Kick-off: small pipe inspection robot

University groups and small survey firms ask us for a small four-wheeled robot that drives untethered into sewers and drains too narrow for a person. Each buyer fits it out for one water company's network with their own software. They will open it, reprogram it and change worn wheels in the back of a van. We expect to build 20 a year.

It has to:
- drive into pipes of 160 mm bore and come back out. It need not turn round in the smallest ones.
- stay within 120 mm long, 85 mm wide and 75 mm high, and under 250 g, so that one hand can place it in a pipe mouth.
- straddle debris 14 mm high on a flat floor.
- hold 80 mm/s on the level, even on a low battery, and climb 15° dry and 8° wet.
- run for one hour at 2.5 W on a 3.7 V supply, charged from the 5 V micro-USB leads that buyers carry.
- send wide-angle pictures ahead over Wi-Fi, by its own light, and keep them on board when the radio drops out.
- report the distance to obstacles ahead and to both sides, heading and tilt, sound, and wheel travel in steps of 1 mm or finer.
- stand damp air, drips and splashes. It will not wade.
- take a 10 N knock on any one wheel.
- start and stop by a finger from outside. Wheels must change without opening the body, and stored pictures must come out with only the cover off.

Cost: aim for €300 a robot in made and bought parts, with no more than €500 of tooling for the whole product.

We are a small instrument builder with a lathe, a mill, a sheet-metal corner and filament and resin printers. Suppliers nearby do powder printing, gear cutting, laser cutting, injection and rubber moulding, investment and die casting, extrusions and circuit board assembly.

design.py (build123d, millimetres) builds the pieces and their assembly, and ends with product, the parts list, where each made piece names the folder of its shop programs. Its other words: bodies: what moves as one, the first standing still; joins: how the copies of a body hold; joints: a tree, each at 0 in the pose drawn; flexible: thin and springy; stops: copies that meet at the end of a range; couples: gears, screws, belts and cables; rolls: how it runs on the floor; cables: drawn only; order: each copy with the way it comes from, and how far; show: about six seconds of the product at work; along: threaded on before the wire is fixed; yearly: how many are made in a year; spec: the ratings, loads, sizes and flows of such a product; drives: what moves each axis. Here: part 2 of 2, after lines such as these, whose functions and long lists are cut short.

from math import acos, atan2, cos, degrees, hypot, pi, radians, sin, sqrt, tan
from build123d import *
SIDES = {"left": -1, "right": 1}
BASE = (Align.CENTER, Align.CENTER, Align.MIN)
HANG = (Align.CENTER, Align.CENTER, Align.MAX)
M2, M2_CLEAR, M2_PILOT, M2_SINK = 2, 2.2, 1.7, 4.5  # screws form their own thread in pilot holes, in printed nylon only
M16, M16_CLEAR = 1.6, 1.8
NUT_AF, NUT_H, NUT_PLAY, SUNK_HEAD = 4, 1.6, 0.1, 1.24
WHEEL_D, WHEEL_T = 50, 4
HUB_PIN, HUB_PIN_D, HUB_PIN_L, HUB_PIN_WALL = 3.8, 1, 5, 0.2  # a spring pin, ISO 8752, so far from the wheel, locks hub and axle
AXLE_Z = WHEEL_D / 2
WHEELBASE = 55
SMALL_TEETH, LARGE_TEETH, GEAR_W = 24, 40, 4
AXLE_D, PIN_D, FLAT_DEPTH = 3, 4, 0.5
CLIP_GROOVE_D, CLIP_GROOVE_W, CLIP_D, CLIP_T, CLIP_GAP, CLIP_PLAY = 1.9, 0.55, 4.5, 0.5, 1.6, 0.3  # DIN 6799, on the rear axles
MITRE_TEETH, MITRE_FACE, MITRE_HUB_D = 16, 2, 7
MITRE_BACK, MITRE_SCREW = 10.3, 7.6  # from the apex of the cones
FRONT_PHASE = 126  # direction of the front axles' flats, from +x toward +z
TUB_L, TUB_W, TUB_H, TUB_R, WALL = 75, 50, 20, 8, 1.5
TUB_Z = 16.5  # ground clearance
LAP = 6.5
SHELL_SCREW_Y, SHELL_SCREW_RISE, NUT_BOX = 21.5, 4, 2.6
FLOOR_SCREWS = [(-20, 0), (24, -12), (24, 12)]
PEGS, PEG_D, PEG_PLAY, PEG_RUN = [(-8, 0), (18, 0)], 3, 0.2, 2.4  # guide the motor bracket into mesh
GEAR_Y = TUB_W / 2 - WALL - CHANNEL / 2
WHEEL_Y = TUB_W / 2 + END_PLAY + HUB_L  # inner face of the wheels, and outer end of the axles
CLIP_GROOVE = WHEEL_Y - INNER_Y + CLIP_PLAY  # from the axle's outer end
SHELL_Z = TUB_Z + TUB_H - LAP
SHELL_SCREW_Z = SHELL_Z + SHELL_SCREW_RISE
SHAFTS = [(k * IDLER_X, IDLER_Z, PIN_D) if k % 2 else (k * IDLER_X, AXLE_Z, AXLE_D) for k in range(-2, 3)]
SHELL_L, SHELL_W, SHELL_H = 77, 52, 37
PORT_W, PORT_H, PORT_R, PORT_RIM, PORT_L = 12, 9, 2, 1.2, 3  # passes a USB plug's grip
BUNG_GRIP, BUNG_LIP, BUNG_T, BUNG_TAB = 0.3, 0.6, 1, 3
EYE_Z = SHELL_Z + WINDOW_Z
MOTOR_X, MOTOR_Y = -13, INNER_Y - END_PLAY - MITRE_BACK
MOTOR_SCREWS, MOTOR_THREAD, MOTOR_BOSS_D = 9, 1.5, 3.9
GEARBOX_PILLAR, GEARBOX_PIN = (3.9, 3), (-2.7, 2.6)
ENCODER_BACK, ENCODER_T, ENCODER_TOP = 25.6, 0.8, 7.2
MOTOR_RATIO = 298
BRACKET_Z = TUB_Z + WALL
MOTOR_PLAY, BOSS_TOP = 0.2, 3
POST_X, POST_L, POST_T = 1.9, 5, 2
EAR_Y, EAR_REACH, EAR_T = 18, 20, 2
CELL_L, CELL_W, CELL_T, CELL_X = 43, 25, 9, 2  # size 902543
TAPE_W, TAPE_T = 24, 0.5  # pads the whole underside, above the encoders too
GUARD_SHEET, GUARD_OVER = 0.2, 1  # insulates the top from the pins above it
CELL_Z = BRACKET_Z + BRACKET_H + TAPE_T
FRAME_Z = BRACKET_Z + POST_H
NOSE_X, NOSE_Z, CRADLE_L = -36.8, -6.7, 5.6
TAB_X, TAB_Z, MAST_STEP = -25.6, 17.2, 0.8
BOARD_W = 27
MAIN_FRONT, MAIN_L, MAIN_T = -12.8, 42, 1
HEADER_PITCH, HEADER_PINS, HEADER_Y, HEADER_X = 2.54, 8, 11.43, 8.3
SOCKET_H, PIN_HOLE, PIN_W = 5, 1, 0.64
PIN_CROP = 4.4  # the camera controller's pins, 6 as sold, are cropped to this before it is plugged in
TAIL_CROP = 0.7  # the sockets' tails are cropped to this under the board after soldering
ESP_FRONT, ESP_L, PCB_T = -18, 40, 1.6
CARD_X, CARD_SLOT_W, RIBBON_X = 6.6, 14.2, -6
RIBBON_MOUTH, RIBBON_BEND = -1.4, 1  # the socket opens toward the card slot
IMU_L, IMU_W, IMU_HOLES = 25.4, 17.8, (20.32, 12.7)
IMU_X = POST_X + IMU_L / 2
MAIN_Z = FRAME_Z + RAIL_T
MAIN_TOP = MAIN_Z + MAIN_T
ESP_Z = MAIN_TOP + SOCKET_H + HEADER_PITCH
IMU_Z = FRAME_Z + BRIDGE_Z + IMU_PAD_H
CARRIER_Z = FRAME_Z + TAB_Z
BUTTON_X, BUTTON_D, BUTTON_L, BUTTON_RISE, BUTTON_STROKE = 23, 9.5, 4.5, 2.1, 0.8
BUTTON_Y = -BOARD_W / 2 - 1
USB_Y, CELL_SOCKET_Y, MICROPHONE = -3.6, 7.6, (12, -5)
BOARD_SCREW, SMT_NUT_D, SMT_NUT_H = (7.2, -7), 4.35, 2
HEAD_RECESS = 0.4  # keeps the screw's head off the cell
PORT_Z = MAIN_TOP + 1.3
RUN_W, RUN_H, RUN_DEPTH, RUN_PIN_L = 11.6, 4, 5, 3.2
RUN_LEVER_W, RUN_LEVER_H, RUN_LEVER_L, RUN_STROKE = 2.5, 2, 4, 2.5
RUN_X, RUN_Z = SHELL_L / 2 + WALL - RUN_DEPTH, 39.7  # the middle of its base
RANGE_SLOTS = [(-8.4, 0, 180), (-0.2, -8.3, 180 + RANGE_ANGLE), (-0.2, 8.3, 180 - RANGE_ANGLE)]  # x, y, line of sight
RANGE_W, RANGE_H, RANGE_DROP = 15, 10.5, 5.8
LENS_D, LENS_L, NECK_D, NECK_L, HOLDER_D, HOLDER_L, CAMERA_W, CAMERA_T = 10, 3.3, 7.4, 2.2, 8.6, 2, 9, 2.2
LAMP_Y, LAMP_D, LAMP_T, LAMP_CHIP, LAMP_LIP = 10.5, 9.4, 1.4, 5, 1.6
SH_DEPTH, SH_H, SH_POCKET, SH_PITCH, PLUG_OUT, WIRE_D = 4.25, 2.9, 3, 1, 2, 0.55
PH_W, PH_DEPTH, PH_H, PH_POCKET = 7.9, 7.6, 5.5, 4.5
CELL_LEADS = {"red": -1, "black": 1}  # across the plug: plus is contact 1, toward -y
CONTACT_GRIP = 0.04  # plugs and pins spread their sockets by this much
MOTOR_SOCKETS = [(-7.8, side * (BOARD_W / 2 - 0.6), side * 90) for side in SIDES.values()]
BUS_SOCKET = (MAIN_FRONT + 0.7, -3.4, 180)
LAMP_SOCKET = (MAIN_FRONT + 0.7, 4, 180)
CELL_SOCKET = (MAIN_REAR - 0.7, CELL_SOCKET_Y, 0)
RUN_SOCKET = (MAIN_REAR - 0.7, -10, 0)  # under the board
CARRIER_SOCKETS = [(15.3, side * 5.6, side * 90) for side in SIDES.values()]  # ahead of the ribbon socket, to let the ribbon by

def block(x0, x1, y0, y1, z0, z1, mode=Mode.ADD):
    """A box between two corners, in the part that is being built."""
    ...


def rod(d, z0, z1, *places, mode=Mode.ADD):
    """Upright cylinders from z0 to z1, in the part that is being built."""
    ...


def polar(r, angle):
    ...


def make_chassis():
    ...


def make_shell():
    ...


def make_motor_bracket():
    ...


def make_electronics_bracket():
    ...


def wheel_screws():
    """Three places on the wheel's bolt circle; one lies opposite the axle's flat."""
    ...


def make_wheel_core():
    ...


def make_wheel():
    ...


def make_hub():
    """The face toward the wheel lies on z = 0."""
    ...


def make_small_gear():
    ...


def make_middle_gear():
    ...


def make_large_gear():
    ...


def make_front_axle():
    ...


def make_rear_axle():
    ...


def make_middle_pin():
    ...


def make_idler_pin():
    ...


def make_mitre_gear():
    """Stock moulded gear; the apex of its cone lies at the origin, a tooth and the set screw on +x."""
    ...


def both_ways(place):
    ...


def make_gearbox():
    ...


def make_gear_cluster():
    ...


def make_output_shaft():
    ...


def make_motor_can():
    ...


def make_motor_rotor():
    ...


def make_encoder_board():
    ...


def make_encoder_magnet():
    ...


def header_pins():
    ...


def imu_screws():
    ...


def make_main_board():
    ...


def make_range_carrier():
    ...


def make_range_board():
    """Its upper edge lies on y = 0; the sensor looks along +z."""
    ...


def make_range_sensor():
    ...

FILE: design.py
def make_camera_controller():
    """ESP32-CAM; its board's underside lies on z = 0."""
    with BuildPart() as module:
        with BuildSketch():
            with Locations((ESP_FRONT + ESP_L / 2, 0)):
                RectangleRounded(ESP_L, BOARD_W, 1.5)
        extrude(amount=PCB_T)
        # radio module, memory and regulator underneath
        block(ESP_FRONT, ESP_FRONT + 25.5, -9, 9, -0.8, 0)
        block(ESP_FRONT + 6.5, ESP_FRONT + 24.5, -8, 8, -3.1, -0.8)
        block(10, 15, -7, -3, -1.5, 0)
        block(10, 16.5, 3, 6.5, -1.6, 0)
        # two rows of eight pins
        for side in SIDES.values():
            with Locations((HEADER_X, side * HEADER_Y)):
                Box(HEADER_PINS * HEADER_PITCH, HEADER_PITCH, HEADER_PITCH, align=HANG)
        with Locations(*[(x, y, PCB_T + 1.2) for x, y in header_pins()]):
            Box(PIN_W, PIN_W, PCB_T + 1.2 + HEADER_PITCH + PIN_CROP, align=HANG)
        # flash lamp, transistors and chip parts on top
        block(-12.7, -7.7, -12.4, -7.4, PCB_T, PCB_T + 1.5)
        rod(4, PCB_T + 1, PCB_T + 1.5, (-10.2, -9.9), mode=Mode.SUBTRACT)
        with Locations(*[(x, y, PCB_T) for x, y in ((-4, -11), (-4, 11.2), (1.6, 5), (1.6, -4.5))]):
            Box(1.6, 2.9, 1.1, align=BASE)
        with Locations(*[(x, y, PCB_T) for x, y in ((-8.5, 4), (-7, 11), (4, -1), (4, 0.2), (4, -8), (1.6, -8.6), (-1, -8.6))]):
            Box(1, 0.6, 0.5, align=BASE)
    return module.part


def make_ribbon_socket():
    with BuildPart() as socket:
        block(RIBBON_X, RIBBON_MOUTH, -7, 7, 0, 2)
        block(RIBBON_MOUTH - 0.6, RIBBON_MOUTH, -6.4, 6.4, 0.6, 1.2, Mode.SUBTRACT)
    return socket.part


def make_card_slot():
    with BuildPart() as slot:
        block(CARD_X, CARD_X + CARD_SLOT_W, -CARD_SLOT_W / 2, CARD_SLOT_W / 2, 0, 1.9)
        block(CARD_X + 1, CARD_X + CARD_SLOT_W, -5.5, 5.5, 0.6, 1.4 - CONTACT_GRIP, Mode.SUBTRACT)
        block(CARD_X + 0.8, CARD_X + 8, -4, 4, 1.8, 1.9, Mode.SUBTRACT)
        # spring tongues lanced in its cover, and its solder feet
        for side, start in ((-1, 0.8), (1, 7)):
            block(CARD_X + start, CARD_X + start + 5.5, side * 5.7, side * 6.4, 1.7, 1.9, Mode.SUBTRACT)
        with Locations(*[(CARD_X + x, side * CARD_SLOT_W / 2, 0) for x in (0.6, 10.5) for side in SIDES.values()]):
            Box(1.2, 1.4, 0.2, align=BASE)
    return slot.part


def make_memory_card():
    """microSD, 15 x 11"""
    with BuildPart() as card:
        block(CARD_X + 1, CARD_X + 16, -5.5, 5.5, 0.6, 1.4)
    return card.part


def make_inertial_board():
    with BuildPart() as board:
        with BuildSketch():
            RectangleRounded(IMU_L, IMU_W, 2.5)
            with GridLocations(*IMU_HOLES, 2, 2):
                Circle(1.25, mode=Mode.SUBTRACT)
            with GridLocations(HEADER_PITCH, IMU_HOLES[1], 6, 2):
                Circle(PIN_HOLE / 2, mode=Mode.SUBTRACT)
        extrude(amount=PCB_T)
        with Locations((0, 0, PCB_T)):
            Box(3, 3, 1, align=BASE)
            with Locations((-5, 2.6), (-5, -2.6), (4.8, 0)):
                Box(2, 2.2, 1, align=BASE)
            with Locations((-2.6, 3.6), (0.5, 3.6), (5, 3.6), (0.5, -3.6), (4.5, -3.6), (-2.4, -3.6)):
                Box(1.6, 0.9, 0.7, align=BASE)
    return board.part


def make_camera():
    """The front of its lens lies on z = 0."""
    with BuildPart() as camera:
        with BuildSketch(Plane.XZ):
            neck, holder = -LENS_L - NECK_L, -LENS_L - NECK_L - HOLDER_L
            with BuildLine():
                Polyline((2, -0.8), (LENS_D / 2 - 1, -0.2), (LENS_D / 2 - 1, 0), (LENS_D / 2, 0), (LENS_D / 2, -LENS_L), (NECK_D / 2, -LENS_L),
                         (NECK_D / 2, neck), (HOLDER_D / 2, neck), (HOLDER_D / 2, holder), (0, holder), (0, -0.2))
                TangentArc((0, -0.2), (2, -0.8), tangent=(1, 0))
            make_face()
        revolve(axis=Axis.Z)
        with Locations((0, 0, holder)):
            Box(CAMERA_W, CAMERA_W, CAMERA_T, align=HANG)
    return camera.part


def make_lamp():
    """The front of its round board lies on z = 0."""
    with BuildPart() as lamp:
        Cylinder(LAMP_D / 2, LAMP_T, align=HANG)
        Box(LAMP_CHIP, LAMP_CHIP, LAMP_LIP - 0.1, align=BASE)
        rod(4, LAMP_LIP - 0.6, LAMP_LIP, mode=Mode.SUBTRACT)
        with GridLocations(0, 6.8, 1, 2):
            Box(2, 1.2, 0.9, align=BASE)
    return lamp.part


def make_cell():
    with BuildPart() as cell:
        Box(CELL_L, CELL_W, CELL_T, align=BASE)
        fillet(cell.edges().filter_by(Axis.X), 0.5)
    return cell.part


def make_cell_tape():
    with BuildPart() as tape:
        Box(CELL_L, TAPE_W, TAPE_T, align=BASE)
    return tape.part


def make_cell_guard():
    with BuildPart() as sheet:
        Box(CELL_L + 2 * GUARD_OVER, CELL_W, GUARD_SHEET, align=BASE)
    return sheet.part


def make_power_switch():
    """The block stands on the board, z = 0; the barrel points to -y from y = 0."""
    with BuildPart() as switch:
        block(-3, 3, 0, 5, 0, 2 * BUTTON_RISE)
        with Locations(Plane((0, 0, BUTTON_RISE), z_dir=(0, -1, 0))):
            Cylinder(BUTTON_D / 2, BUTTON_L, align=BASE)
            with Locations((0, 0, 1)):
                Cylinder(3.05, BUTTON_L, align=BASE, mode=Mode.SUBTRACT)
    return switch.part


def make_power_button():
    with BuildPart() as button:
        with Locations(Plane((0, -1 - BUTTON_STROKE, BUTTON_RISE), z_dir=(0, -1, 0))):
            Cylinder(3, BUTTON_L - BUTTON_STROKE, align=BASE)
    return button.part


def make_run_switch():
    """Its base lies on z = 0; the lever stands out toward +z and slides along x."""
    with BuildPart() as switch:
        Box(RUN_W, RUN_H, RUN_DEPTH, align=BASE)
        with Locations((0, 0, RUN_DEPTH)):
            Box(RUN_LEVER_W + RUN_STROKE, RUN_LEVER_H + 0.2, 1, align=HANG, mode=Mode.SUBTRACT)
        with GridLocations(RUN_STROKE, 0, 3, 1):
            Box(0.6, 0.4, RUN_PIN_L, align=HANG)
    return switch.part


def make_run_lever():
    with BuildPart() as lever:
        with Locations((-RUN_STROKE / 2, 0, RUN_DEPTH - 0.95)):
            Box(RUN_LEVER_W, RUN_LEVER_H, RUN_LEVER_L + 0.95, align=BASE)
    return lever.part


def make_port_bung():
    """The underside of its lip lies on z = 0."""
    with BuildPart() as bung:
        for over, height in ((BUNG_GRIP / 2, -PORT_L), (BUNG_LIP, BUNG_T)):
            with BuildSketch():
                RectangleRounded(PORT_W + 2 * over, PORT_H + 2 * over, PORT_R + over)
            extrude(amount=height)
        with BuildSketch():
            RectangleRounded(PORT_W - 2 * WALL, PORT_H - 2 * WALL, PORT_R / 2)
        extrude(amount=-PORT_L, mode=Mode.SUBTRACT)
        with BuildSketch(Plane.XY.offset(BUNG_T)):  # pull tab
            SlotOverall(PORT_W / 2, WALL)
        extrude(amount=BUNG_TAB)
    return bung.part


def make_pin_socket():
    with BuildPart() as socket:
        with BuildSketch() as outline:
            Rectangle(HEADER_PINS * HEADER_PITCH + 0.5, HEADER_PITCH)
            chamfer(outline.vertices(), 0.5)
        extrude(amount=SOCKET_H)
        with GridLocations(HEADER_PITCH, 0, HEADER_PINS, 1):
            Box(0.6, 0.3, MAIN_T + TAIL_CROP, align=HANG)
            with Locations((0, 0, 0.4)):
                Box(PIN_W - CONTACT_GRIP, PIN_W - CONTACT_GRIP, SOCKET_H, align=BASE, mode=Mode.SUBTRACT)
    return socket.part


def socket_body(width, depth, height, pocket):
    """A side-entry socket: it stands on z = 0 and opens toward +x at x = 0; the pocket lies high, which keys the plug."""
    with BuildPart() as socket:
        block(-depth, 0, -width / 2, width / 2, 0, height)
        block(-pocket, 0, 0.6 - width / 2, width / 2 - 0.6, 0.6, height - 0.4, Mode.SUBTRACT)
    return socket.part


def plug_body(width, height, pocket):
    with BuildPart() as plug:
        block(-pocket, 0, 0.6 - (width + CONTACT_GRIP) / 2, (width + CONTACT_GRIP) / 2 - 0.6, 0.6, height - 0.4)
        block(0, PLUG_OUT, 0.3 - width / 2, width / 2 - 0.3, 0.3, height - 0.1)
    return plug.part


def make_signal_socket(ways):
    return socket_body(ways + 2, SH_DEPTH, SH_H, SH_POCKET)


def make_signal_plug(ways):
    return plug_body(ways + 2, SH_H, SH_POCKET)


def make_cell_socket():
    return socket_body(PH_W, PH_DEPTH, PH_H, PH_POCKET)


def make_cell_plug():
    return plug_body(PH_W, PH_H, PH_POCKET)


def make_board_nut():
    with BuildPart() as nut:
        rod(SMT_NUT_D, 0, SMT_NUT_H)
        rod(M2, 0, SMT_NUT_H, mode=Mode.SUBTRACT)
    return nut.part


# ---------------------------------------------------------------- fasteners


def hex_socket(across_flats, top, depth):
    with BuildPart() as socket:
        with BuildSketch(Plane.XY.offset(top)):
            RegularPolygon(across_flats / 2, 6, major_radius=False)
        extrude(amount=-depth)
    return socket.part


def make_cap_screw(d, length):
    with BuildPart() as screw:
        rod({M2: 3.8, M16: 3}[d], 0, d)
        chamfer(screw.edges().sort_by(Axis.Z)[-1], 0.1 * d)
        rod(d, -length, 0)
        add(hex_socket(1.5, d, 0.55 * d), mode=Mode.SUBTRACT)
    return screw.part


def make_sunk_screw(length):
    with BuildPart() as screw:
        Cone(M2 / 2, M2 / 2 + SUNK_HEAD, SUNK_HEAD, align=HANG)
        rod(M2, -length, 0)
        add(hex_socket(1.3, 0, 0.9), mode=Mode.SUBTRACT)
    return screw.part


def make_set_screw(d, length):
    with BuildPart() as screw:
        rod(d, -length, 0)
        add(hex_socket(0.9, 0, d / 2), mode=Mode.SUBTRACT)
    return screw.part


def make_nut():
    with BuildPart() as nut:
        add(hex_socket(NUT_AF, NUT_H, NUT_H))
        rod(M2, 0, NUT_H, mode=Mode.SUBTRACT)
    return nut.part


def make_hub_pin():
    with BuildPart() as pin:
        Cylinder(HUB_PIN_D / 2, HUB_PIN_L, align=HANG)
        chamfer(pin.edges().filter_by(GeomType.CIRCLE), HUB_PIN_WALL / 2)
        Cylinder(HUB_PIN_D / 2 - HUB_PIN_WALL, HUB_PIN_L, align=HANG, mode=Mode.SUBTRACT)
        block(0, HUB_PIN_D, -0.06, 0.06, -HUB_PIN_L, 0, Mode.SUBTRACT)
    return pin.part


def make_axle_clip():
    """It opens toward +x."""
    with BuildPart() as clip:
        with BuildSketch():
            Circle(CLIP_D / 2)
            Circle(CLIP_GROOVE_D / 2, mode=Mode.SUBTRACT)
            Polygon((0, -CLIP_GAP / 2), (0.8, -CLIP_GAP / 2), (CLIP_D / 2, -1.1), (CLIP_D / 2, 1.1), (0.8, CLIP_GAP / 2), (0, CLIP_GAP / 2), align=None, mode=Mode.SUBTRACT)
            with Locations(polar(1.1, 115), polar(1.1, -115)):
                Circle(0.5, mode=Mode.SUBTRACT)
        extrude(amount=CLIP_T)
    return clip.part


# ---------------------------------------------------------------- places


def train_phases():
    """Direction of a tooth on each of a side's five gears, so that the teeth mesh; an axle's flat points the same way."""
    teeth = [LARGE_TEETH if d == PIN_D else SMALL_TEETH for _, _, d in SHAFTS]
    phases = [FRONT_PHASE]
    for k in range(1, len(SHAFTS)):
        line = degrees(atan2(SHAFTS[k][1] - SHAFTS[k - 1][1], SHAFTS[k][0] - SHAFTS[k - 1][0]))
        pitch = 360 / teeth[k]
        phase = line + 180 - pitch * (0.5 - (line - phases[-1]) * teeth[k - 1] / 360)
        phases.append(phase + pitch * round(((38 if k == 4 else 130) - phase) / pitch))
    return phases


PHASES = train_phases()
MOTOR_PHASE = FRONT_PHASE - 180 / MITRE_TEETH
AXLES = [(side, k) for side in SIDES.values() for k in (0, 4)]


def on_shaft(side, k, y, phase=None):
    """On shaft k of a side, y from the middle: z points outward, x to the flat."""
    along, up = polar(1, PHASES[k] if phase is None else phase)
    return Plane((SHAFTS[k][0], side * y, SHAFTS[k][1]), x_dir=(along, 0, up), z_dir=(0, side, 0)).location


def on_motor(side):
    return Plane((MOTOR_X, side * MOTOR_Y, AXLE_Z), x_dir=(0, -1, 0), z_dir=(-1, 0, 0)).location


def on_output(side, x, way):
    across, up = polar(1, MOTOR_PHASE)
    return Plane((x, side * MOTOR_Y, AXLE_Z), x_dir=(0, side * across, up), z_dir=(way, 0, 0)).location


def facing(x, y, z, angle):
    return Location((x, y, z), (0, 0, angle))


def looking_ahead(x, y):
    return Plane((x, y, EYE_Z), x_dir=(0, -1, 0), z_dir=(-1, 0, 0)).location


def on_range_board(x, y, sight):
    way = Vector(*polar(1, sight))
    return Plane(Vector(TAB_X + x, y, CARRIER_Z + PCB_T) - way * PCB_T / 2, x_dir=Vector(0, 0, 1).cross(way), z_dir=way).location


def in_tail(x, z):
    return Plane((x, USB_Y, z), x_dir=(0, 1, 0), z_dir=(1, 0, 0)).location


def screw_at(point, way):
    """A screw whose head faces that way."""
    return Plane(point, z_dir=way).location


MITRE_PLACES = [on_output(side, -WHEELBASE / 2, 1) for side in SIDES.values()] + [on_shaft(side, 0, MOTOR_Y) for side in SIDES.values()]
ENCODER_PORTS = [facing(MOTOR_X + ENCODER_BACK + ENCODER_T + SH_DEPTH, side * MOTOR_Y, AXLE_Z + ENCODER_TOP - SH_H, 0) for side in SIDES.values()]
MOTOR_PORTS = [facing(x, y, MAIN_TOP, angle) for x, y, angle in MOTOR_SOCKETS]
BUS_PORT, LAMP_PORT, CELL_PORT = (facing(x, y, MAIN_TOP, angle) for x, y, angle in (BUS_SOCKET, LAMP_SOCKET, CELL_SOCKET))
RUN_PORT = facing(*RUN_SOCKET[:2], MAIN_Z, RUN_SOCKET[2]) * Rot(180, 0, 0)
CARRIER_PORTS = [facing(TAB_X + x, y, CARRIER_Z, angle) * Rot(180, 0, 0) for x, y, angle in CARRIER_SOCKETS]
IMU_PORTS = [facing(IMU_X + end * IMU_L / 2, 0, IMU_Z + PCB_T, 90 - 90 * end) for end in (-1, 1)]

if __name__ == "__main__":
    wheel, core, hub = make_wheel(), make_wheel_core(), make_hub()
    small_gear, middle_gear, large_gear, mitre_gear = make_small_gear(), make_middle_gear(), make_large_gear(), make_mitre_gear()
    front_axle, rear_axle, middle_pin, idler_pin = make_front_axle(), make_rear_axle(), make_middle_pin(), make_idler_pin()
    gearbox, cluster, output, can, rotor = make_gearbox(), make_gear_cluster(), make_output_shaft(), make_motor_can(), make_motor_rotor()
    encoder, magnet, pin_socket, lamp = make_encoder_board(), make_encoder_magnet(), make_pin_socket(), make_lamp()
    range_board, range_sensor = make_range_board(), make_range_sensor()
    socket6, socket4, plug6, plug4 = make_signal_socket(6), make_signal_socket(4), make_signal_plug(6), make_signal_plug(4)
    m2x4, m2x5, m2x6, m2x7 = (make_cap_screw(M2, length) for length in (4, 5, 6, 7))
    m16x3, sunk_screw, set_screw = make_cap_screw(M16, 3), make_sunk_screw(5), make_set_screw(M2, 2.5)
    hub_pin, axle_clip, nut = make_hub_pin(), make_axle_clip(), make_nut()
    sides, up, down = SIDES.values(), (0, 0, 1), (0, 0, -1)
    assembly = Compound(children=[
        Location((0, 0, TUB_Z)) * make_chassis(),  # Chassis-1
        Location((0, 0, SHELL_Z)) * make_shell(),  # Shell-1
        Location((0, 0, BRACKET_Z)) * make_motor_bracket(),  # Motor bracket-1
        Location((0, 0, FRAME_Z)) * make_electronics_bracket(),  # Electronics bracket-1
        *[on_shaft(side, k, WHEEL_Y) * wheel for side, k in AXLES],  # Wheel
        *[on_shaft(side, k, WHEEL_Y) * core for side, k in AXLES],  # Wheel core
        *[on_shaft(side, k, WHEEL_Y) * hub for side, k in AXLES],  # Hub
        *[on_shaft(side, k, WHEEL_Y - HUB_PIN) * Pos(HUB_PIN_L / 2, 0) * Rot(0, 90, 0) * hub_pin for side, k in AXLES],  # Hub pin
        *[on_shaft(side, k, WHEEL_Y + WHEEL_T) * Pos(x, y) * m2x7 for side, k in AXLES for x, y in wheel_screws()],  # Wheel screw
        *[on_shaft(side, 0, WHEEL_Y) * front_axle for side in sides],  # Front axle
        *[on_shaft(side, 4, WHEEL_Y) * rear_axle for side in sides],  # Rear axle
        *[on_shaft(side, 4, WHEEL_Y - CLIP_GROOVE - (CLIP_GROOVE_W + CLIP_T) / 2, -90) * axle_clip for side in sides],  # Axle clip
        *[on_shaft(side, 2, TUB_W / 2, -90) * middle_pin for side in sides],  # Middle pin
        *[on_shaft(side, k, TUB_W / 2, 90) * idler_pin for side in sides for k in (1, 3)],  # Idler pin
        *[on_shaft(side, k, GEAR_Y) * small_gear for side, k in AXLES],  # Small gear
        *[on_shaft(side, 2, GEAR_Y) * middle_gear for side in sides],  # Middle gear
        *[on_shaft(side, k, GEAR_Y) * large_gear for side in sides for k in (1, 3)],  # Large gear
        *[place * mitre_gear for place in MITRE_PLACES],  # Mitre gear
        *[place * screw_at((MITRE_HUB_D / 2, 0, MITRE_SCREW), (1, 0, 0)) * set_screw for place in MITRE_PLACES],  # Set screw
        *[on_motor(side) * gearbox for side in sides],  # Gearbox
        *[on_motor(side) * Pos(x, y) * cluster for side in sides for x, y in both_ways(GEARBOX_PIN)],  # Gearbox cluster
        *[on_output(side, MOTOR_X, -1) * output for side in sides],  # Gearbox output
        *[on_motor(side) * can for side in sides],  # Motor can
        *[on_motor(side) * rotor for side in sides],  # Motor rotor
        *[on_motor(side) * encoder for side in sides],  # Encoder board
        *[on_motor(side) * magnet for side in sides],  # Encoder magnet
        *[port * socket6 for port in ENCODER_PORTS],  # Encoder socket
        *[on_motor(side) * Pos(x, y, WALL) * m16x3 for side in sides for x, y in both_ways((MOTOR_SCREWS / 2, 0))],  # Motor screw
        *[screw_at((x, y, TUB_Z), down) * sunk_screw for x, y in FLOOR_SCREWS[1:]],  # Floor screw
        screw_at((*FLOOR_SCREWS[0], TUB_Z), down) * sunk_screw,  # Toe screw-1
        Location((*FLOOR_SCREWS[0], BRACKET_Z + BOSS_TOP - NUT_H)) * nut,  # Nut-1
        Location((CELL_X, 0, CELL_Z - TAPE_T)) * make_cell_tape(),  # Cell tape-1
        Location((CELL_X, 0, CELL_Z)) * make_cell(),  # Battery-1
        Location((CELL_X, 0, CELL_Z + CELL_T)) * make_cell_guard(),  # Cell guard-1
        Location((0, 0, MAIN_Z)) * make_main_board(),  # Main board-1
        *[Location((HEADER_X, side * HEADER_Y, MAIN_TOP)) * pin_socket for side in sides],  # Pin socket
        *[port * socket6 for port in MOTOR_PORTS],  # Motor socket
        *[port * socket4 for port in [BUS_PORT, *CARRIER_PORTS]],  # Bus socket
        LAMP_PORT * make_signal_socket(3),  # Lamp socket-1
        CELL_PORT * make_cell_socket(),  # Battery socket-1
        Location((BUTTON_X, BUTTON_Y, MAIN_TOP)) * make_power_switch(),  # Power switch-1
        Location((BUTTON_X, BUTTON_Y, MAIN_TOP)) * make_power_button(),  # Power button-1
        RUN_PORT * make_signal_socket(2),  # Run socket-1
        RUN_PORT * make_signal_plug(2),  # Run plug-1
        in_tail(RUN_X, RUN_Z) * make_run_switch(),  # Run switch-1
        in_tail(RUN_X, RUN_Z) * make_run_lever(),  # Run lever-1
        in_tail(SHELL_L / 2, PORT_Z) * make_port_bung(),  # Port bung-1
        Location((*BOARD_SCREW, MAIN_TOP)) * make_board_nut(),  # Board nut-1
        screw_at((*BOARD_SCREW, FRAME_Z + HEAD_RECESS), down) * sunk_screw,  # Board screw-1
        Location((0, 0, ESP_Z)) * make_camera_controller(),  # Camera controller-1
        Location((0, 0, ESP_Z + PCB_T)) * make_ribbon_socket(),  # Ribbon socket-1
        Location((0, 0, ESP_Z + PCB_T)) * make_card_slot(),  # Card slot-1
        Location((0, 0, ESP_Z + PCB_T)) * make_memory_card(),  # Memory card-1
        Location((IMU_X, 0, IMU_Z)) * make_inertial_board(),  # Inertial board-1
        *[port * socket4 for port in IMU_PORTS],  # Inertial socket
        *[screw_at((x, y, IMU_Z + PCB_T), up) * m2x4 for x, y in imu_screws()],  # Inertial screw
        Location((TAB_X, 0, CARRIER_Z)) * make_range_carrier(),  # Range carrier-1
        *[on_range_board(*slot) * range_board for slot in RANGE_SLOTS],  # Range board
        *[on_range_board(*slot) * Pos(0, -RANGE_DROP, PCB_T) * range_sensor for slot in RANGE_SLOTS],  # Range sensor
        screw_at((TAB_X, 0, CARRIER_Z + PCB_T), up) * m2x5,  # Carrier screw-1
        looking_ahead(NOSE_X, 0) * make_camera(),  # Camera-1
        *[looking_ahead(NOSE_X + LAMP_LIP, side * LAMP_Y) * lamp for side in sides],  # Lamp
        *[port * plug6 for port in ENCODER_PORTS + MOTOR_PORTS],  # Motor plug
        *[port * plug4 for port in [BUS_PORT, *CARRIER_PORTS, IMU_PORTS[0]]],  # Bus plug
        LAMP_PORT * make_signal_plug(3),  # Lamp plug-1
        CELL_PORT * make_cell_plug(),  # Battery plug-1
        *[screw_at((POST_X, side * EAR_Y, FRAME_Z + EAR_T), up) * m2x6 for side in sides],  # Bracket screw
        *[screw_at((end * SHELL_L / 2, side * SHELL_SCREW_Y, SHELL_SCREW_Z), (end, 0, 0)) * m2x5 for end in (-1, 1) for side in sides],  # Shell screw
        *[Plane((end * (TUB_L / 2 - WALL), side * SHELL_SCREW_Y, SHELL_SCREW_Z), x_dir=up, z_dir=(-end, 0, 0)).location * nut for end in (-1, 1) for side in sides],  # Shell nut
    ])

# ---------------------------------------------------------------- product

UP, DOWN, AHEAD, BEHIND = [0, 0, 1], [0, 0, -1], [-1, 0, 0], [1, 0, 0]
GEARMOTOR = "micro metal gear motor N20, 6 V, 75 rpm, 298:1 gearbox, encoder"
CONTROLLER = "ESP32-CAM camera controller module, Wi-Fi, 3.3 V 0.6 W"
INERTIAL = "ICM-20948 nine-axis inertial board, 3 to 5 V, with two JST SH sockets"
SWITCH = "latching push switch for circuit boards, side acting, 12 V 0.1 A"
MOTOR_WIRES, BUS_WIRES, LAMP_WIRES = ["black"] * 6, ["black", "red", "blue", "yellow"], ["red", "green", "black"]  # from contact 1; red is plus
SLIDE_SWITCH = "slide switch SPDT, 11.6 x 4, 2.5 mm travel, lever 4"

GREASE = "silicone grease with PTFE"  # in all bearings, on the idlers' pins, the thrust faces and the teeth
STAINLESS = "stainless steel 304"  # for damp pipes, and beside the compass
AXLE_STEEL = "stainless steel 303, cold-drawn"  # certified yield of at least 350 MPa: a 10 N knock sideways makes 250 at the pin hole
SHAFT_NAMES = ["front axle", "front idler", "middle idler", "rear idler", "rear axle"]


def copies(name, *numbers):
    return [f"{name}-{n}" for n in numbers]


def made(folder, material, finish, **more):
    return {"folder": folder, "material": material, "finish": finish, **more}


def bought(name, material, finish, grams, **more):
    return {"bought": name, "material": material, "finish": finish, "grams": grams, **more}


def tapped(d, pitch, start, end):
    return {"male": False, "d": d, "pitch": pitch, "from": list(start), "to": list(end)}


def forming_screw(length, head="socket head", start=0, finish="blackened steel"):
    thread = {"male": True, "d": M2, "pitch": -0.4, "from": [0, 0, -start], "to": [0, 0, -length]}
    return bought(f"thread-forming screw for plastics M2x{length}, {head}", STAINLESS, finish, round(0.025 * length + (0.05 if start else 0.14), 2), threads=[thread])


def put(names, way=UP, travel=30):
    return {"put": [names] if isinstance(names, str) else names, "from": list(way), "travel": travel}


def group(name, first, *steps):
    return {"group": name, "steps": [{"put": first}, *steps]}


def lead(d, finish, *points):
    """A cable through points (place, direction) on the chassis."""
    return {"d": d, "finish": finish, "through": [["chassis", [round(v, 2) for v in place], list(way)] for place, way in points]}


def loom(colours, *points):
    """Wires that lie side by side at both ends, left to right, and run as a round bundle between. They leave an upright socket with contact 1 on the right."""
    wires = []
    for k, colour in enumerate(colours):
        route = []
        for j, (place, way) in enumerate(points):
            square = Plane(place, x_dir=Vector(way).cross(Vector(UP)), z_dir=way)
            ring = polar(WIRE_D / 2 / sin(pi / len(colours)), 360 * k / len(colours))
            offset = ((k - (len(colours) - 1) / 2) * SH_PITCH, 0) if j in (0, len(points) - 1) else ring
            route.append((tuple(square.from_local_coords(offset)), way))
        wires.append(lead(WIRE_D, f"{colour} rubber", *route))
    return wires


def plug_end(port, height=SH_H, across=0):
    return tuple((port * Pos(PLUG_OUT, across, height / 2)).position)


def train(n):
    """Gear and shaft on each of the five axes of side n, 1 left and 2 right."""
    return [(f"Small gear-{2 * n - 1}", f"Front axle-{n}"), (f"Large gear-{2 * n - 1}", f"Idler pin-{2 * n - 1}"),
            (f"Middle gear-{n}", f"Middle pin-{n}"), (f"Large gear-{2 * n}", f"Idler pin-{2 * n}"), (f"Small gear-{2 * n}", f"Rear axle-{n}")]


def wheel_set(w):
    return [f"Hub-{w}", f"Hub pin-{w}", f"Wheel core-{w}", f"Wheel-{w}", *copies("Wheel screw", 3 * w - 2, 3 * w - 1, 3 * w)]


def gearmotor(n):
    return [*(f"{part}-{n}" for part in ("Gearbox", "Gearbox output", "Motor can", "Motor rotor", "Encoder board", "Encoder magnet", "Encoder socket")),
            *copies("Gearbox cluster", 2 * n - 1, 2 * n)]


bodies, joints, couples, joins, drives = {"chassis": ["Chassis-1"]}, [], [], [], []
gear_steps, motor_steps, wheel_steps, motor_leads = [], [], [], []
for n, (hand, side) in enumerate(SIDES.items(), 1):
    out, motor_axis = [0, side, 0], {"at": [MOTOR_X, side * MOTOR_Y, AXLE_Z], "axis": [side, 0, 0]}
    bodies[f"{hand} motor"] = [f"Gearbox output-{n}", f"Mitre gear-{n}", f"Set screw-{n}"]
    bodies[f"{hand} rotor"] = [f"Motor rotor-{n}", f"Encoder magnet-{n}"]
    joints += [{"name": f"{hand} {part}", "type": "hinge", "on": "chassis", "moves": f"{hand} {part}", **motor_axis} for part in ("motor", "rotor")]
    couples += [{"follows": f"{hand} rotor", "drive": f"{hand} motor", "ratio": MOTOR_RATIO, "between": [f"Motor rotor-{n}", f"Gearbox output-{n}"], "unit": True},
                {"follows": f"{hand} motor", "drive": f"{hand} front axle", "ratio": 1, "between": [f"Mitre gear-{n}", f"Mitre gear-{n + 2}"]}]
    # On one cell, 3.7 V: 46 rpm unloaded. A slope of 20 degrees asks 0.008 N m, and the wheels slip at 0.02.
    # The bare motor would stall at 0.43 A and 0.17 N m. Its bridge chops at 0.15 A, by a sense resistor and without the controller:
    # that gives the peak of 0.05 N m, and 56 MPa in the mitre gears' teeth, which yield at 65.
    drives.append({"joint": f"{hand} front axle", "by": [f"Motor can-{n}", f"Motor rotor-{n}"], "rated": 0.04, "peak": 0.05, "speed": 276})
    for k, (gear, shaft) in enumerate(train(n)):
        name = f"{hand} {SHAFT_NAMES[k]}"
        bodies[name] = [gear, shaft] if k in (0, 4) else [gear]
        joints.append({"name": name, "type": "hinge", "on": "chassis", "moves": name, "at": [SHAFTS[k][0], side * GEAR_Y, SHAFTS[k][1]], "axis": [0, -1, 0]})
        if k in (1, 2, 3):
            joins.append([shaft, "Chassis-1", "press"])
        if k:
            ratio = -SMALL_TEETH / LARGE_TEETH if k % 2 else -LARGE_TEETH / SMALL_TEETH
            couples.append({"follows": name, "drive": f"{hand} {SHAFT_NAMES[k - 1]}", "ratio": ratio, "between": [gear, train(n)[k - 1][0]]})
    # The small gears are laid on their ribs, and the large ones on them; still without their shafts, they give way to each other.
    (gears, shafts), lift = zip(*train(n)), [0, 0, 30]
    gear_steps += [{"put": [gears[0]], "path": [[0, 0, 1.3], [1, 0, 0], lift]}, put(gears[2]), {"put": [gears[4]], "path": [[0, 0, 1.3], [-1, 0, 0], lift]},
                   {"put": [gears[1]], "path": [[1.1, 0, 0.65], lift], "aside": {gears[2]: [3, 0, 1.3]}},
                   {"put": [gears[3]], "path": [[0.8, 0, 0.75], lift], "aside": {gears[4]: [1.85, 0, 0.6]}}]
    # Each hub is pressed on and pinned at the bench; the axle then slides through its gear by hand, until the hub meets the wall.
    for w, k in ((2 * n - 1, 0), (2 * n, 4)):
        gear_steps += [group(f"axle {w}", [shafts[k]], put(f"Hub-{w}", out), put(f"Hub pin-{w}", on_shaft(side, k, 0).x_axis.direction)),
                       {**put(f"@axle {w}", out), "grease": GREASE}]
        joins += [[f"Hub-{w}", shafts[k], "press"], [f"Hub pin-{w}", shafts[k], "press"], [f"Hub pin-{w}", f"Hub-{w}", "press"]]
    gear_steps += [{**put(shafts[k], out), "grease": GREASE} for k in (2, 1, 3)]
    # The mitre gear and the clip keep the axles from coming out.
    bodies[f"{hand} front axle"] += [f"Mitre gear-{n + 2}", f"Set screw-{n + 2}"]
    bodies[f"{hand} rear axle"] += [f"Axle clip-{n}"]
    joins.append([f"Axle clip-{n}", shafts[4], "snap"])
    gear_steps += [{"put": [f"Mitre gear-{n + 2}"], "path": [[0, -side * 9, 0], lift], "grease": GREASE},
                   put(f"Set screw-{n + 2}", MITRE_PLACES[n + 1].x_axis.direction), put(f"Axle clip-{n}")]
    motor_steps += [{"put": gearmotor(n), "path": [[9.5, 0, 0], [0, side * 25, 0]]}, put(copies("Motor screw", 2 * n - 1, 2 * n), AHEAD), put(f"Mitre gear-{n}", AHEAD),
                    put(f"Set screw-{n}", MITRE_PLACES[n - 1].x_axis.direction), put(f"Motor plug-{n}", BEHIND)]
    for w, k in ((2 * n - 1, 0), (2 * n, 4)):
        bodies[f"{hand} {SHAFT_NAMES[k]}"] += wheel_set(w)
        joins.append([f"Wheel-{w}", f"Wheel core-{w}", "overmould"])
        wheel_steps += [group(f"wheel {w}", [f"Wheel core-{w}"], {"put": [f"Wheel-{w}"], "in_place": "poured"}),
                        put(f"@wheel {w}", out), put(wheel_set(w)[4:], out)]
    # plugs, pins and the memory card hold by the friction of their contacts, and pull out by hand
    joins += [[f"Motor plug-{n}", f"Encoder socket-{n}", "press"], [f"Motor plug-{n + 2}", f"Motor socket-{n}", "press"],
              [f"Motor socket-{n}", "Main board-1", "solder"], [f"Pin socket-{n}", "Main board-1", "solder"], ["Camera controller-1", f"Pin socket-{n}", "press"],
              [f"Bus socket-{n + 1}", "Range carrier-1", "solder"], [f"Bus plug-{n + 1}", f"Bus socket-{n + 1}", "press"], [f"Lamp-{n}", "Electronics bracket-1", "glue"]]
    motor_leads += loom(MOTOR_WIRES, (plug_end(ENCODER_PORTS[n - 1]), BEHIND), ((29.5, side * 11, 34), (0, side * 0.8, 0.6)),
                        ((23.5, side * 15.6, 40), (-1, 0, 0.2)), ((14, side * 16, FRAME_Z + 2), (-0.55, 0, 0.85)), ((7.5, side * 16.7, FRAME_Z + 8.4), (-0.9, side * 0.2, 0.35)),
                        ((-2.5, side * 19.3, FRAME_Z + 6.8), (-0.9, 0, -0.4)), (plug_end(MOTOR_PORTS[n - 1]), (0, -side, 0)))

# A finger starts and stops the closed robot at the run lever, which stands out of the tail.
# The button, in series with it, keeps the robot off while it is open for service. Neither isolates the cell: its plug does.
bodies["power button"] = ["Power button-1"]
joints.append({"name": "power button", "type": "slide", "on": "chassis", "moves": "power button", "at": [BUTTON_X, BUTTON_Y, MAIN_TOP + BUTTON_RISE],
               "axis": [0, 1, 0], "range": [0, BUTTON_STROKE], "holds_by": ["Power button-1", "Power switch-1"]})
bodies["run lever"] = ["Run lever-1"]
joints.append({"name": "run lever", "type": "slide", "on": "chassis", "moves": "run lever", "at": [RUN_X + RUN_DEPTH, USB_Y, RUN_Z],
               "axis": [0, 1, 0], "range": [0, RUN_STROKE], "holds_by": ["Run lever-1", "Run switch-1"]})
# The bung sticks in the port by its squeeze, and is pulled out for charging.
bodies["port bung"] = ["Port bung-1"]
joints.append({"name": "port bung", "type": "slide", "on": "chassis", "moves": "port bung", "at": [SHELL_L / 2, USB_Y, PORT_Z],
               "axis": BEHIND, "range": [0, 2 * PORT_L], "loose": True, "holds_by": ["Port bung-1", "Shell-1"]})
joins += [[part, "Main board-1", "solder"] for part in ("Bus socket-1", "Lamp socket-1", "Battery socket-1", "Power switch-1", "Run socket-1", "Board nut-1")]
joins += [pair for k in (1, 2, 3) for pair in ([f"Range board-{k}", "Range carrier-1", "solder"], [f"Range sensor-{k}", f"Range board-{k}", "solder"])]
joins += [["Bus plug-1", "Bus socket-1", "press"], ["Bus plug-4", "Inertial socket-1", "press"], ["Lamp plug-1", "Lamp socket-1", "press"],
          ["Battery plug-1", "Battery socket-1", "press"], ["Memory card-1", "Card slot-1", "press"], ["Camera-1", "Electronics bracket-1", "glue"],
          ["Inertial socket-2", "Inertial board-1", "solder"], ["Cell tape-1", "Motor bracket-1", "glue"], ["Battery-1", "Cell tape-1", "glue"],
          ["Cell guard-1", "Battery-1", "glue"], ["Run switch-1", "Shell-1", "glue"], ["Run plug-1", "Run socket-1", "press"]]

CAMERA_BACK = NOSE_X + LENS_L + NECK_L + HOLDER_L + CAMERA_T
LAMP_BACK = NOSE_X + LAMP_LIP + LAMP_T
RIBBON_Z = ESP_Z + PCB_T + 0.9

product = {
    "name": "Four-wheeled skid-steer pipe inspection robot",
    "yearly": 20,
    "pieces": {
        "Chassis": made("chassis", "PA12", "#dedede plastic"),
        "Shell": made("shell", "resin", "#d3d7e4 plastic"),
        "Motor bracket": made("motor_bracket", "PA12", "#a5a5a5 plastic"),
        "Electronics bracket": made("electronics_bracket", "PA12", "#f4f4f4 plastic"),
        "Wheel": made("wheel", "rubber", "#cfa46c plastic"),  # two-part polyurethane rubber, poured cold
        "Wheel core": made("wheel_core", "PA12", "#3a3a3a plastic"),
        "Hub": made("hub", "PA12", "#a0a0a0 plastic"),
        "Front axle": made("front_axle", AXLE_STEEL, "stainless steel"),
        "Rear axle": made("rear_axle", AXLE_STEEL, "stainless steel"),
        "Middle pin": made("middle_pin", "stainless steel 303", "stainless steel"),
        "Idler pin": made("idler_pin", "stainless steel 303", "stainless steel"),
        "Small gear": made("small_gear", "acetal (POM)", "#e6e2dc plastic"),
        "Middle gear": made("middle_gear", "acetal (POM)", "#e6e2dc plastic"),
        "Large gear": made("large_gear", "acetal (POM)", "#e6e2dc plastic"),
        "Main board": made("main_board", "FR4", "#6a6af0 plastic"),
        "Range carrier": made("range_carrier", "FR4", "#8f8f8f plastic"),
        "Range board": made("range_board", "FR4", "#8fc096 plastic"),
        "Mitre gear": bought("stock mitre gear, module 0.5, 16 teeth, bore 3, tapped M2", "acetal (POM)", "#e4e8f6 plastic", 0.4,
                             threads=[tapped(M2, 0.4, (MITRE_HUB_D / 2, 0, MITRE_SCREW), (AXLE_D / 2, 0, MITRE_SCREW))]),
        "Gearbox": bought(GEARMOTOR, "brass", "brass", 2.6, threads=[tapped(M16, 0.35, (x, y, 0), (x, y, -MOTOR_THREAD)) for x, y in both_ways((MOTOR_SCREWS / 2, 0))]),
        "Gearbox cluster": bought(GEARMOTOR, "steel", "blackened steel", 0.3),  # these turn with the train
        "Gearbox output": bought(GEARMOTOR, "steel", "steel", 1),
        "Motor can": bought(GEARMOTOR, "steel", "zinc steel", 4.2),
        "Motor rotor": bought(GEARMOTOR, "steel", "copper", 2),
        "Encoder board": bought(GEARMOTOR, "FR4", "#707070 plastic", 0.5),
        "Encoder magnet": bought(GEARMOTOR, "ferrite", "#555555 plastic", 0.4),
        "Encoder socket": bought(GEARMOTOR, "nylon", "#f6f4ea plastic", 0.2),
        "Battery": bought("lithium polymer pouch cell 902543, 3.7 V, 0.75 Ah, with protection board", "foil pouch, lithium polymer", "#7ee07e plastic", 19),
        "Cell tape": bought("double-sided foam tape 0.5 mm", "foam", "grey foam", 0.2),
        "Cell guard": bought("self-adhesive insulating film 0.2 mm", "PET", "#7ee07e plastic", 0.3),
        "Camera controller": bought(CONTROLLER, "FR4", "#8a8a8a plastic", 7.5),
        "Ribbon socket": bought(CONTROLLER, "nylon", "#c87878 plastic", 0.3),
        "Card slot": bought(CONTROLLER, "stainless steel", "stainless steel", 0.6),
        "Memory card": bought("microSD memory card", "epoxy", "#555555 plastic", 0.25),
        "Inertial board": bought(INERTIAL, "FR4", "#7d7d7d plastic", 1.8),
        "Inertial socket": bought(INERTIAL, "nylon", "#6a6a6a plastic", 0.15),
        "Range sensor": bought("VL53L1X time-of-flight range sensor, 3.3 V", "epoxy", "black plastic", 0.04),
        "Camera": bought("OV2640 camera, 160 degree lens, 1600 x 1200, with extended ribbon", "PC", "#858585 plastic", 2),
        "Lamp": bought("WS2812B addressable LED on a round board, 3.7 V 0.2 W", "FR4", "#e8e8e8 plastic", 0.35),
        "Power switch": bought(SWITCH, "nylon", "#cfd2da plastic", 0.9),
        "Power button": bought(SWITCH, "nylon", "#b9bcc6 plastic", 0.15),
        "Run switch": bought(SLIDE_SWITCH, "zinc steel", "zinc steel", 0.51),
        "Run lever": bought(SLIDE_SWITCH, "pom", "black plastic", 0.04),
        "Port bung": bought("rectangular blanking plug for a 12 x 9 hole, with pull tab", "silicone", "#d3d7e4 rubber", 0.4),
        "Pin socket": bought("pin header, female 1x8, 2.54 mm pitch, 5 mm high, tails cropped", "nylon", "#7a7a7a plastic", 0.6),
        "Motor socket": bought("JST SH socket SM06B-SRSS-TB, 1 A", "nylon", "#f6f4ea plastic", 0.2),
        "Bus socket": bought("JST SH socket SM04B-SRSS-TB, 1 A", "nylon", "#f6f4ea plastic", 0.15),
        "Lamp socket": bought("JST SH socket SM03B-SRSS-TB, 1 A", "nylon", "#f6f4ea plastic", 0.1),
        "Run socket": bought("JST SH socket SM02B-SRSS-TB, 1 A", "nylon", "#f6f4ea plastic", 0.1),
        "Battery socket": bought("JST PH socket S2B-PH-SM4-TB, 2 A", "nylon", "#f6f4ea plastic", 0.4),
        # a plug's mass includes its share of the lead
        "Motor plug": bought("JST SH plug SHR-06V-S, on its lead", "nylon", "white plastic", 0.5),
        "Bus plug": bought("JST SH plug SHR-04V-S, on its lead", "nylon", "white plastic", 0.2),
        "Lamp plug": bought("JST SH plug SHR-03V-S, on its lead", "nylon", "white plastic", 0.4),
        "Run plug": bought("JST SH plug SHR-02V-S, on its lead", "nylon", "white plastic", 0.2),
        "Battery plug": bought("JST PH plug PHR-2, on its lead, plus on contact 1", "nylon", "white plastic", 0.4),
        "Board nut": bought("surface-mount round nut M2 x 2, tinned", "steel", "zinc steel", 0.2, threads=[tapped(M2, 0.4, (0, 0, 0), (0, 0, SMT_NUT_H))]),
        "Wheel screw": forming_screw(7),
        "Shell screw": {"bought": "ISO4762 M2x5", "material": STAINLESS, "finish": "blackened steel"},
        "Shell nut": {"bought": "ISO4032 M2", "material": STAINLESS},
        "Bracket screw": forming_screw(6),
        "Carrier screw": forming_screw(5),
        "Inertial screw": forming_screw(4),
        "Motor screw": {"bought": "ISO4762 M1.6x3", "material": STAINLESS},  # with thread lock
        "Floor screw": forming_screw(5, "countersunk", SUNK_HEAD),
        "Toe screw": {"bought": "ISO10642 M2x5", "material": STAINLESS},  # with thread lock
        "Board screw": bought("nylon countersunk screw M2x5", "nylon", "white plastic", 0.03,  # no metal next to the cell
                              threads=[{**tapped(M2, 0.4, (0, 0, -SUNK_HEAD), (0, 0, -5)), "male": True}]),
        "Set screw": {"bought": "ISO4026 M2x2.5", "material": STAINLESS, "finish": "blackened steel"},
        "Hub pin": bought("slotted spring pin ISO 8752 1 x 5, stainless", "stainless spring steel 301", "stainless steel", 0.02, flexible=True),
        "Axle clip": {"bought": "DIN6799 1.9", "material": "stainless spring steel 301", "finish": "stainless steel", "flexible": True},
        "Nut": {"bought": "ISO4032 M2", "material": STAINLESS},
    },
    "bodies": bodies,
    "joins": joins,
    "joints": joints,
    "couples": couples,
    "drives": drives,
    "stops": [{"joint": "power button", "at": BUTTON_STROKE, "between": ["Power button-1", "Power switch-1"]},
              *[{"joint": "run lever", "at": at, "between": ["Run lever-1", "Run switch-1"]} for at in (0, RUN_STROKE)]],
    "rolls": {"along": AHEAD, "wheels": [[f"{hand} {SHAFT_NAMES[k]}", f"Wheel-{2 * n + 1 + k // 4}"] for n, hand in enumerate(SIDES) for k in (0, 4)]},
    # Rails
    #   VBAT  3.7 V, 1 A at most: protected cell, two leads, battery socket, 2 A fuse, and a MOSFET that blocks a reversed cell
    #   VSYS  VBAT behind a second MOSFET, which the power button and the run switch turn on in series; either one cuts the drives
    #   +3V3  0.15 A: regulator on the main board, for the STM32, flash, microphone and encoders
    #   +3V3 camera  0.3 A: second regulator, for the camera controller; the STM32 switches it and the boot pin, and programs it in place
    #   +3V3 range  0.06 A: regulator on the range carrier, for the three sensors and the expander
    #   VBUS  5 V, 0.21 A: micro-B port, for the charger, which feeds VBAT
    # Loads
    #   motors: a DRV8847 dual bridge on VSYS, which limits each to 0.15 A, two wires of each six-wire motor lead (1 A contacts)
    #   run switch: the MOSFET's gate, on a two-wire lead that is long enough to plug in with the shell lifted
    #   encoders: +3V3 and two inputs of the STM32, the other four wires of each motor lead
    #   range sensors and inertial board: I2C and VSYS, four-wire leads from main board to carrier to inertial board
    #   lamps: VSYS and one data line, three-wire chain;  camera: 24-way ribbon to the camera controller
    "cables": [
        *motor_leads,
        *[lead(0.9, f"{colour} rubber", ((CELL_X + CELL_L / 2, CELL_SOCKET_Y + across, CELL_Z + 5), BEHIND), ((29.5, CELL_SOCKET_Y + across, CELL_Z + 5), BEHIND),
               ((35, CELL_SOCKET_Y + across, FRAME_Z), UP), (plug_end(CELL_PORT, PH_H, across), AHEAD)) for colour, across in CELL_LEADS.items()],
        *[lead(WIRE_D, "black rubber", (plug_end(RUN_PORT, across=(0.5 - k) * SH_PITCH), BEHIND), ((33.5, k - 14.5, 40), (0, -0.3, -1)), ((33.5, k - 14, 29), DOWN),
               ((33, -9.5, 24 + k), (0, 1, 0)), ((32.3, USB_Y - k * RUN_STROKE, 30), UP), ((32.3, USB_Y - k * RUN_STROKE, RUN_Z), UP)) for k in (0, 1)],
        *loom(BUS_WIRES[::-1], (plug_end(BUS_PORT), AHEAD), ((-19.2, -5.5, FRAME_Z + 9), (0, -0.4, 0.9)), ((-19.2, -9.5, FRAME_Z + 14), (0.3, -0.7, 0.6)),
             ((-14.5, -12.3, FRAME_Z + 16), (1, 0.15, 0)), (plug_end(CARRIER_PORTS[0]), (0, 1, 0))),
        *loom(BUS_WIRES, (plug_end(CARRIER_PORTS[1]), (0, 1, 0)), ((-14, 12, FRAME_Z + 17.8), (-0.85, 0, 0.55)), ((-17.8, 6.5, FRAME_Z + 20.3), (0, -1, 0.1)),
             ((-10, 0.5, FRAME_Z + 20.3), (1, -0.15, 0)), (plug_end(IMU_PORTS[0]), BEHIND)),
        *loom(LAMP_WIRES[::-1], (plug_end(LAMP_PORT), AHEAD), ((-21.5, 6.5, FRAME_Z + 2), (-0.85, 0.3, -0.4)), ((LAMP_BACK, LAMP_Y - 1.5, EYE_Z + 1.5), AHEAD)),
        *loom(LAMP_WIRES, ((LAMP_BACK, LAMP_Y - 2, EYE_Z - 0.5), BEHIND), ((-27.5, 8, EYE_Z - 1.8), (1, -0.2, -0.3)), ((-23.5, 0, EYE_Z - 2.8), (0, -1, 0)),
             ((-27.5, -8, EYE_Z - 1.8), (-1, -0.2, 0.3)), ((LAMP_BACK, 2 - LAMP_Y, EYE_Z - 0.5), AHEAD)),
        # the ribbon passes under the carrier's sockets and over its own, and loops into that from behind; it is flat and about 6 wide
        lead(0.3, "#c8842a plastic", ((CAMERA_BACK, 0, EYE_Z + 2), BEHIND), ((-21.5, 0, FRAME_Z + 2), (1, 0, 0.3)), ((-19.2, 0, FRAME_Z + 6), UP), ((-19.2, 0, FRAME_Z + 11), UP),
             ((-16.5, 0, RIBBON_Z), BEHIND), ((RIBBON_X - 4, 0, RIBBON_Z), BEHIND), ((RIBBON_X - 0.7, 0, RIBBON_Z + 1.2), (0.8, 0, 0.6)),
             ((RIBBON_X + 2, 0, RIBBON_Z + 2 * RIBBON_BEND), BEHIND), ((RIBBON_MOUTH + RIBBON_BEND, 0, RIBBON_Z + 2 * RIBBON_BEND), BEHIND),
             ((RIBBON_MOUTH + 2 * RIBBON_BEND, 0, RIBBON_Z + RIBBON_BEND), DOWN), ((RIBBON_MOUTH + RIBBON_BEND, 0, RIBBON_Z), AHEAD), ((RIBBON_MOUTH - 0.5, 0, RIBBON_Z), AHEAD)),
    ],
    "order": [
        {"put": ["Chassis-1"]},
        *gear_steps,
        put(copies("Shell nut", 1, 2, 3, 4)),
        group("motors", ["Motor bracket-1"], put("Nut-1"), *motor_steps),
        {"put": ["@motors"], "path": [[PEG_RUN, 0, 0], [0, 0, 40]]},
        put(["Toe screw-1", *copies("Floor screw", 1, 2)], DOWN, 10),
        put("Cell tape-1"),
        put("Battery-1"),
        put("Cell guard-1"),
        group("board stack", ["Main board-1"],
              put([*copies("Pin socket", 1, 2), *copies("Motor socket", 1, 2), "Bus socket-1", "Lamp socket-1", "Battery socket-1", "Board nut-1"]),
              put(["Power switch-1", "Power button-1"]), put("Run socket-1", DOWN), put("Bus plug-1", AHEAD),
              put(["Camera controller-1", "Ribbon socket-1", "Card slot-1"]), put("Memory card-1", BEHIND)),
        *[group(f"range board {k}", [f"Range board-{k}"], put(f"Range sensor-{k}", (*polar(1, sight), 0))) for k, (_, _, sight) in enumerate(RANGE_SLOTS, 1)],
        group("range unit", ["Range carrier-1"], put(copies("Bus socket", 2, 3), DOWN), *[put(f"@range board {k}", DOWN) for k in (1, 2, 3)]),
        group("electronics", ["Electronics bracket-1"], put("@board stack", BEHIND, 55), put("Board screw-1", DOWN),
              *[put(f"Lamp-{n}", (0, -side * 0.42, 0.91)) for n, side in enumerate(SIDES.values(), 1)],
              {"put": ["Lamp plug-1"], "path": [[-SH_POCKET - 0.2, 0, 0], [0, 25, 0]]}, {"put": ["Camera-1"], "path": [[0, 0, 9], [-20, 0, 0]]},
              put(["Inertial board-1", *copies("Inertial socket", 1, 2)]), put(copies("Inertial screw", 1, 2, 3, 4)), put("Bus plug-4", AHEAD, 8),
              put("@range unit"), put("Carrier screw-1"), put("Bus plug-2", (0, -1, 0)), put("Bus plug-3", (0, 1, 0))),
        put("@electronics", UP, 40),
        put(copies("Bracket screw", 1, 2)),
        put("Motor plug-3", (0, -1, 0)),
        put("Motor plug-4", (0, 1, 0)),
        put("Battery plug-1", BEHIND, 15),
        group("cover", ["Shell-1"], put(["Run switch-1", "Run lever-1"], BEHIND)),
        put("Run plug-1", BEHIND, 15),
        {"put": ["@cover"], "path": [[0, 0, LAP + 0.3], [-1.4, 0, 0], [0, 0, 40]]},
        put("Port bung-1", BEHIND),
        put(copies("Shell screw", 1, 2), AHEAD),
        put(copies("Shell screw", 3, 4), BEHIND),
        *wheel_steps,
    ],
    # Its two sides run at different speeds to steer. It turns round in junctions and in bores from 290; out of a smaller pipe it reverses.
    "show": [
        {"light": True, "seconds": 0.5},
        {"move": {"roll": 200}, "seconds": 2.75},
        {"move": {"roll": 0}, "seconds": 2.75},
    ],
    # It bears drips and splash, by varnished boards, the bung and two drains; its windows are open, and it doesn't wade.
    "spec": {"size": [105, 73, 67], "use": "vehicle, wet", "grams": 198, "volts": 3.7, "watts": 2.5, "run_hours": 1},
}
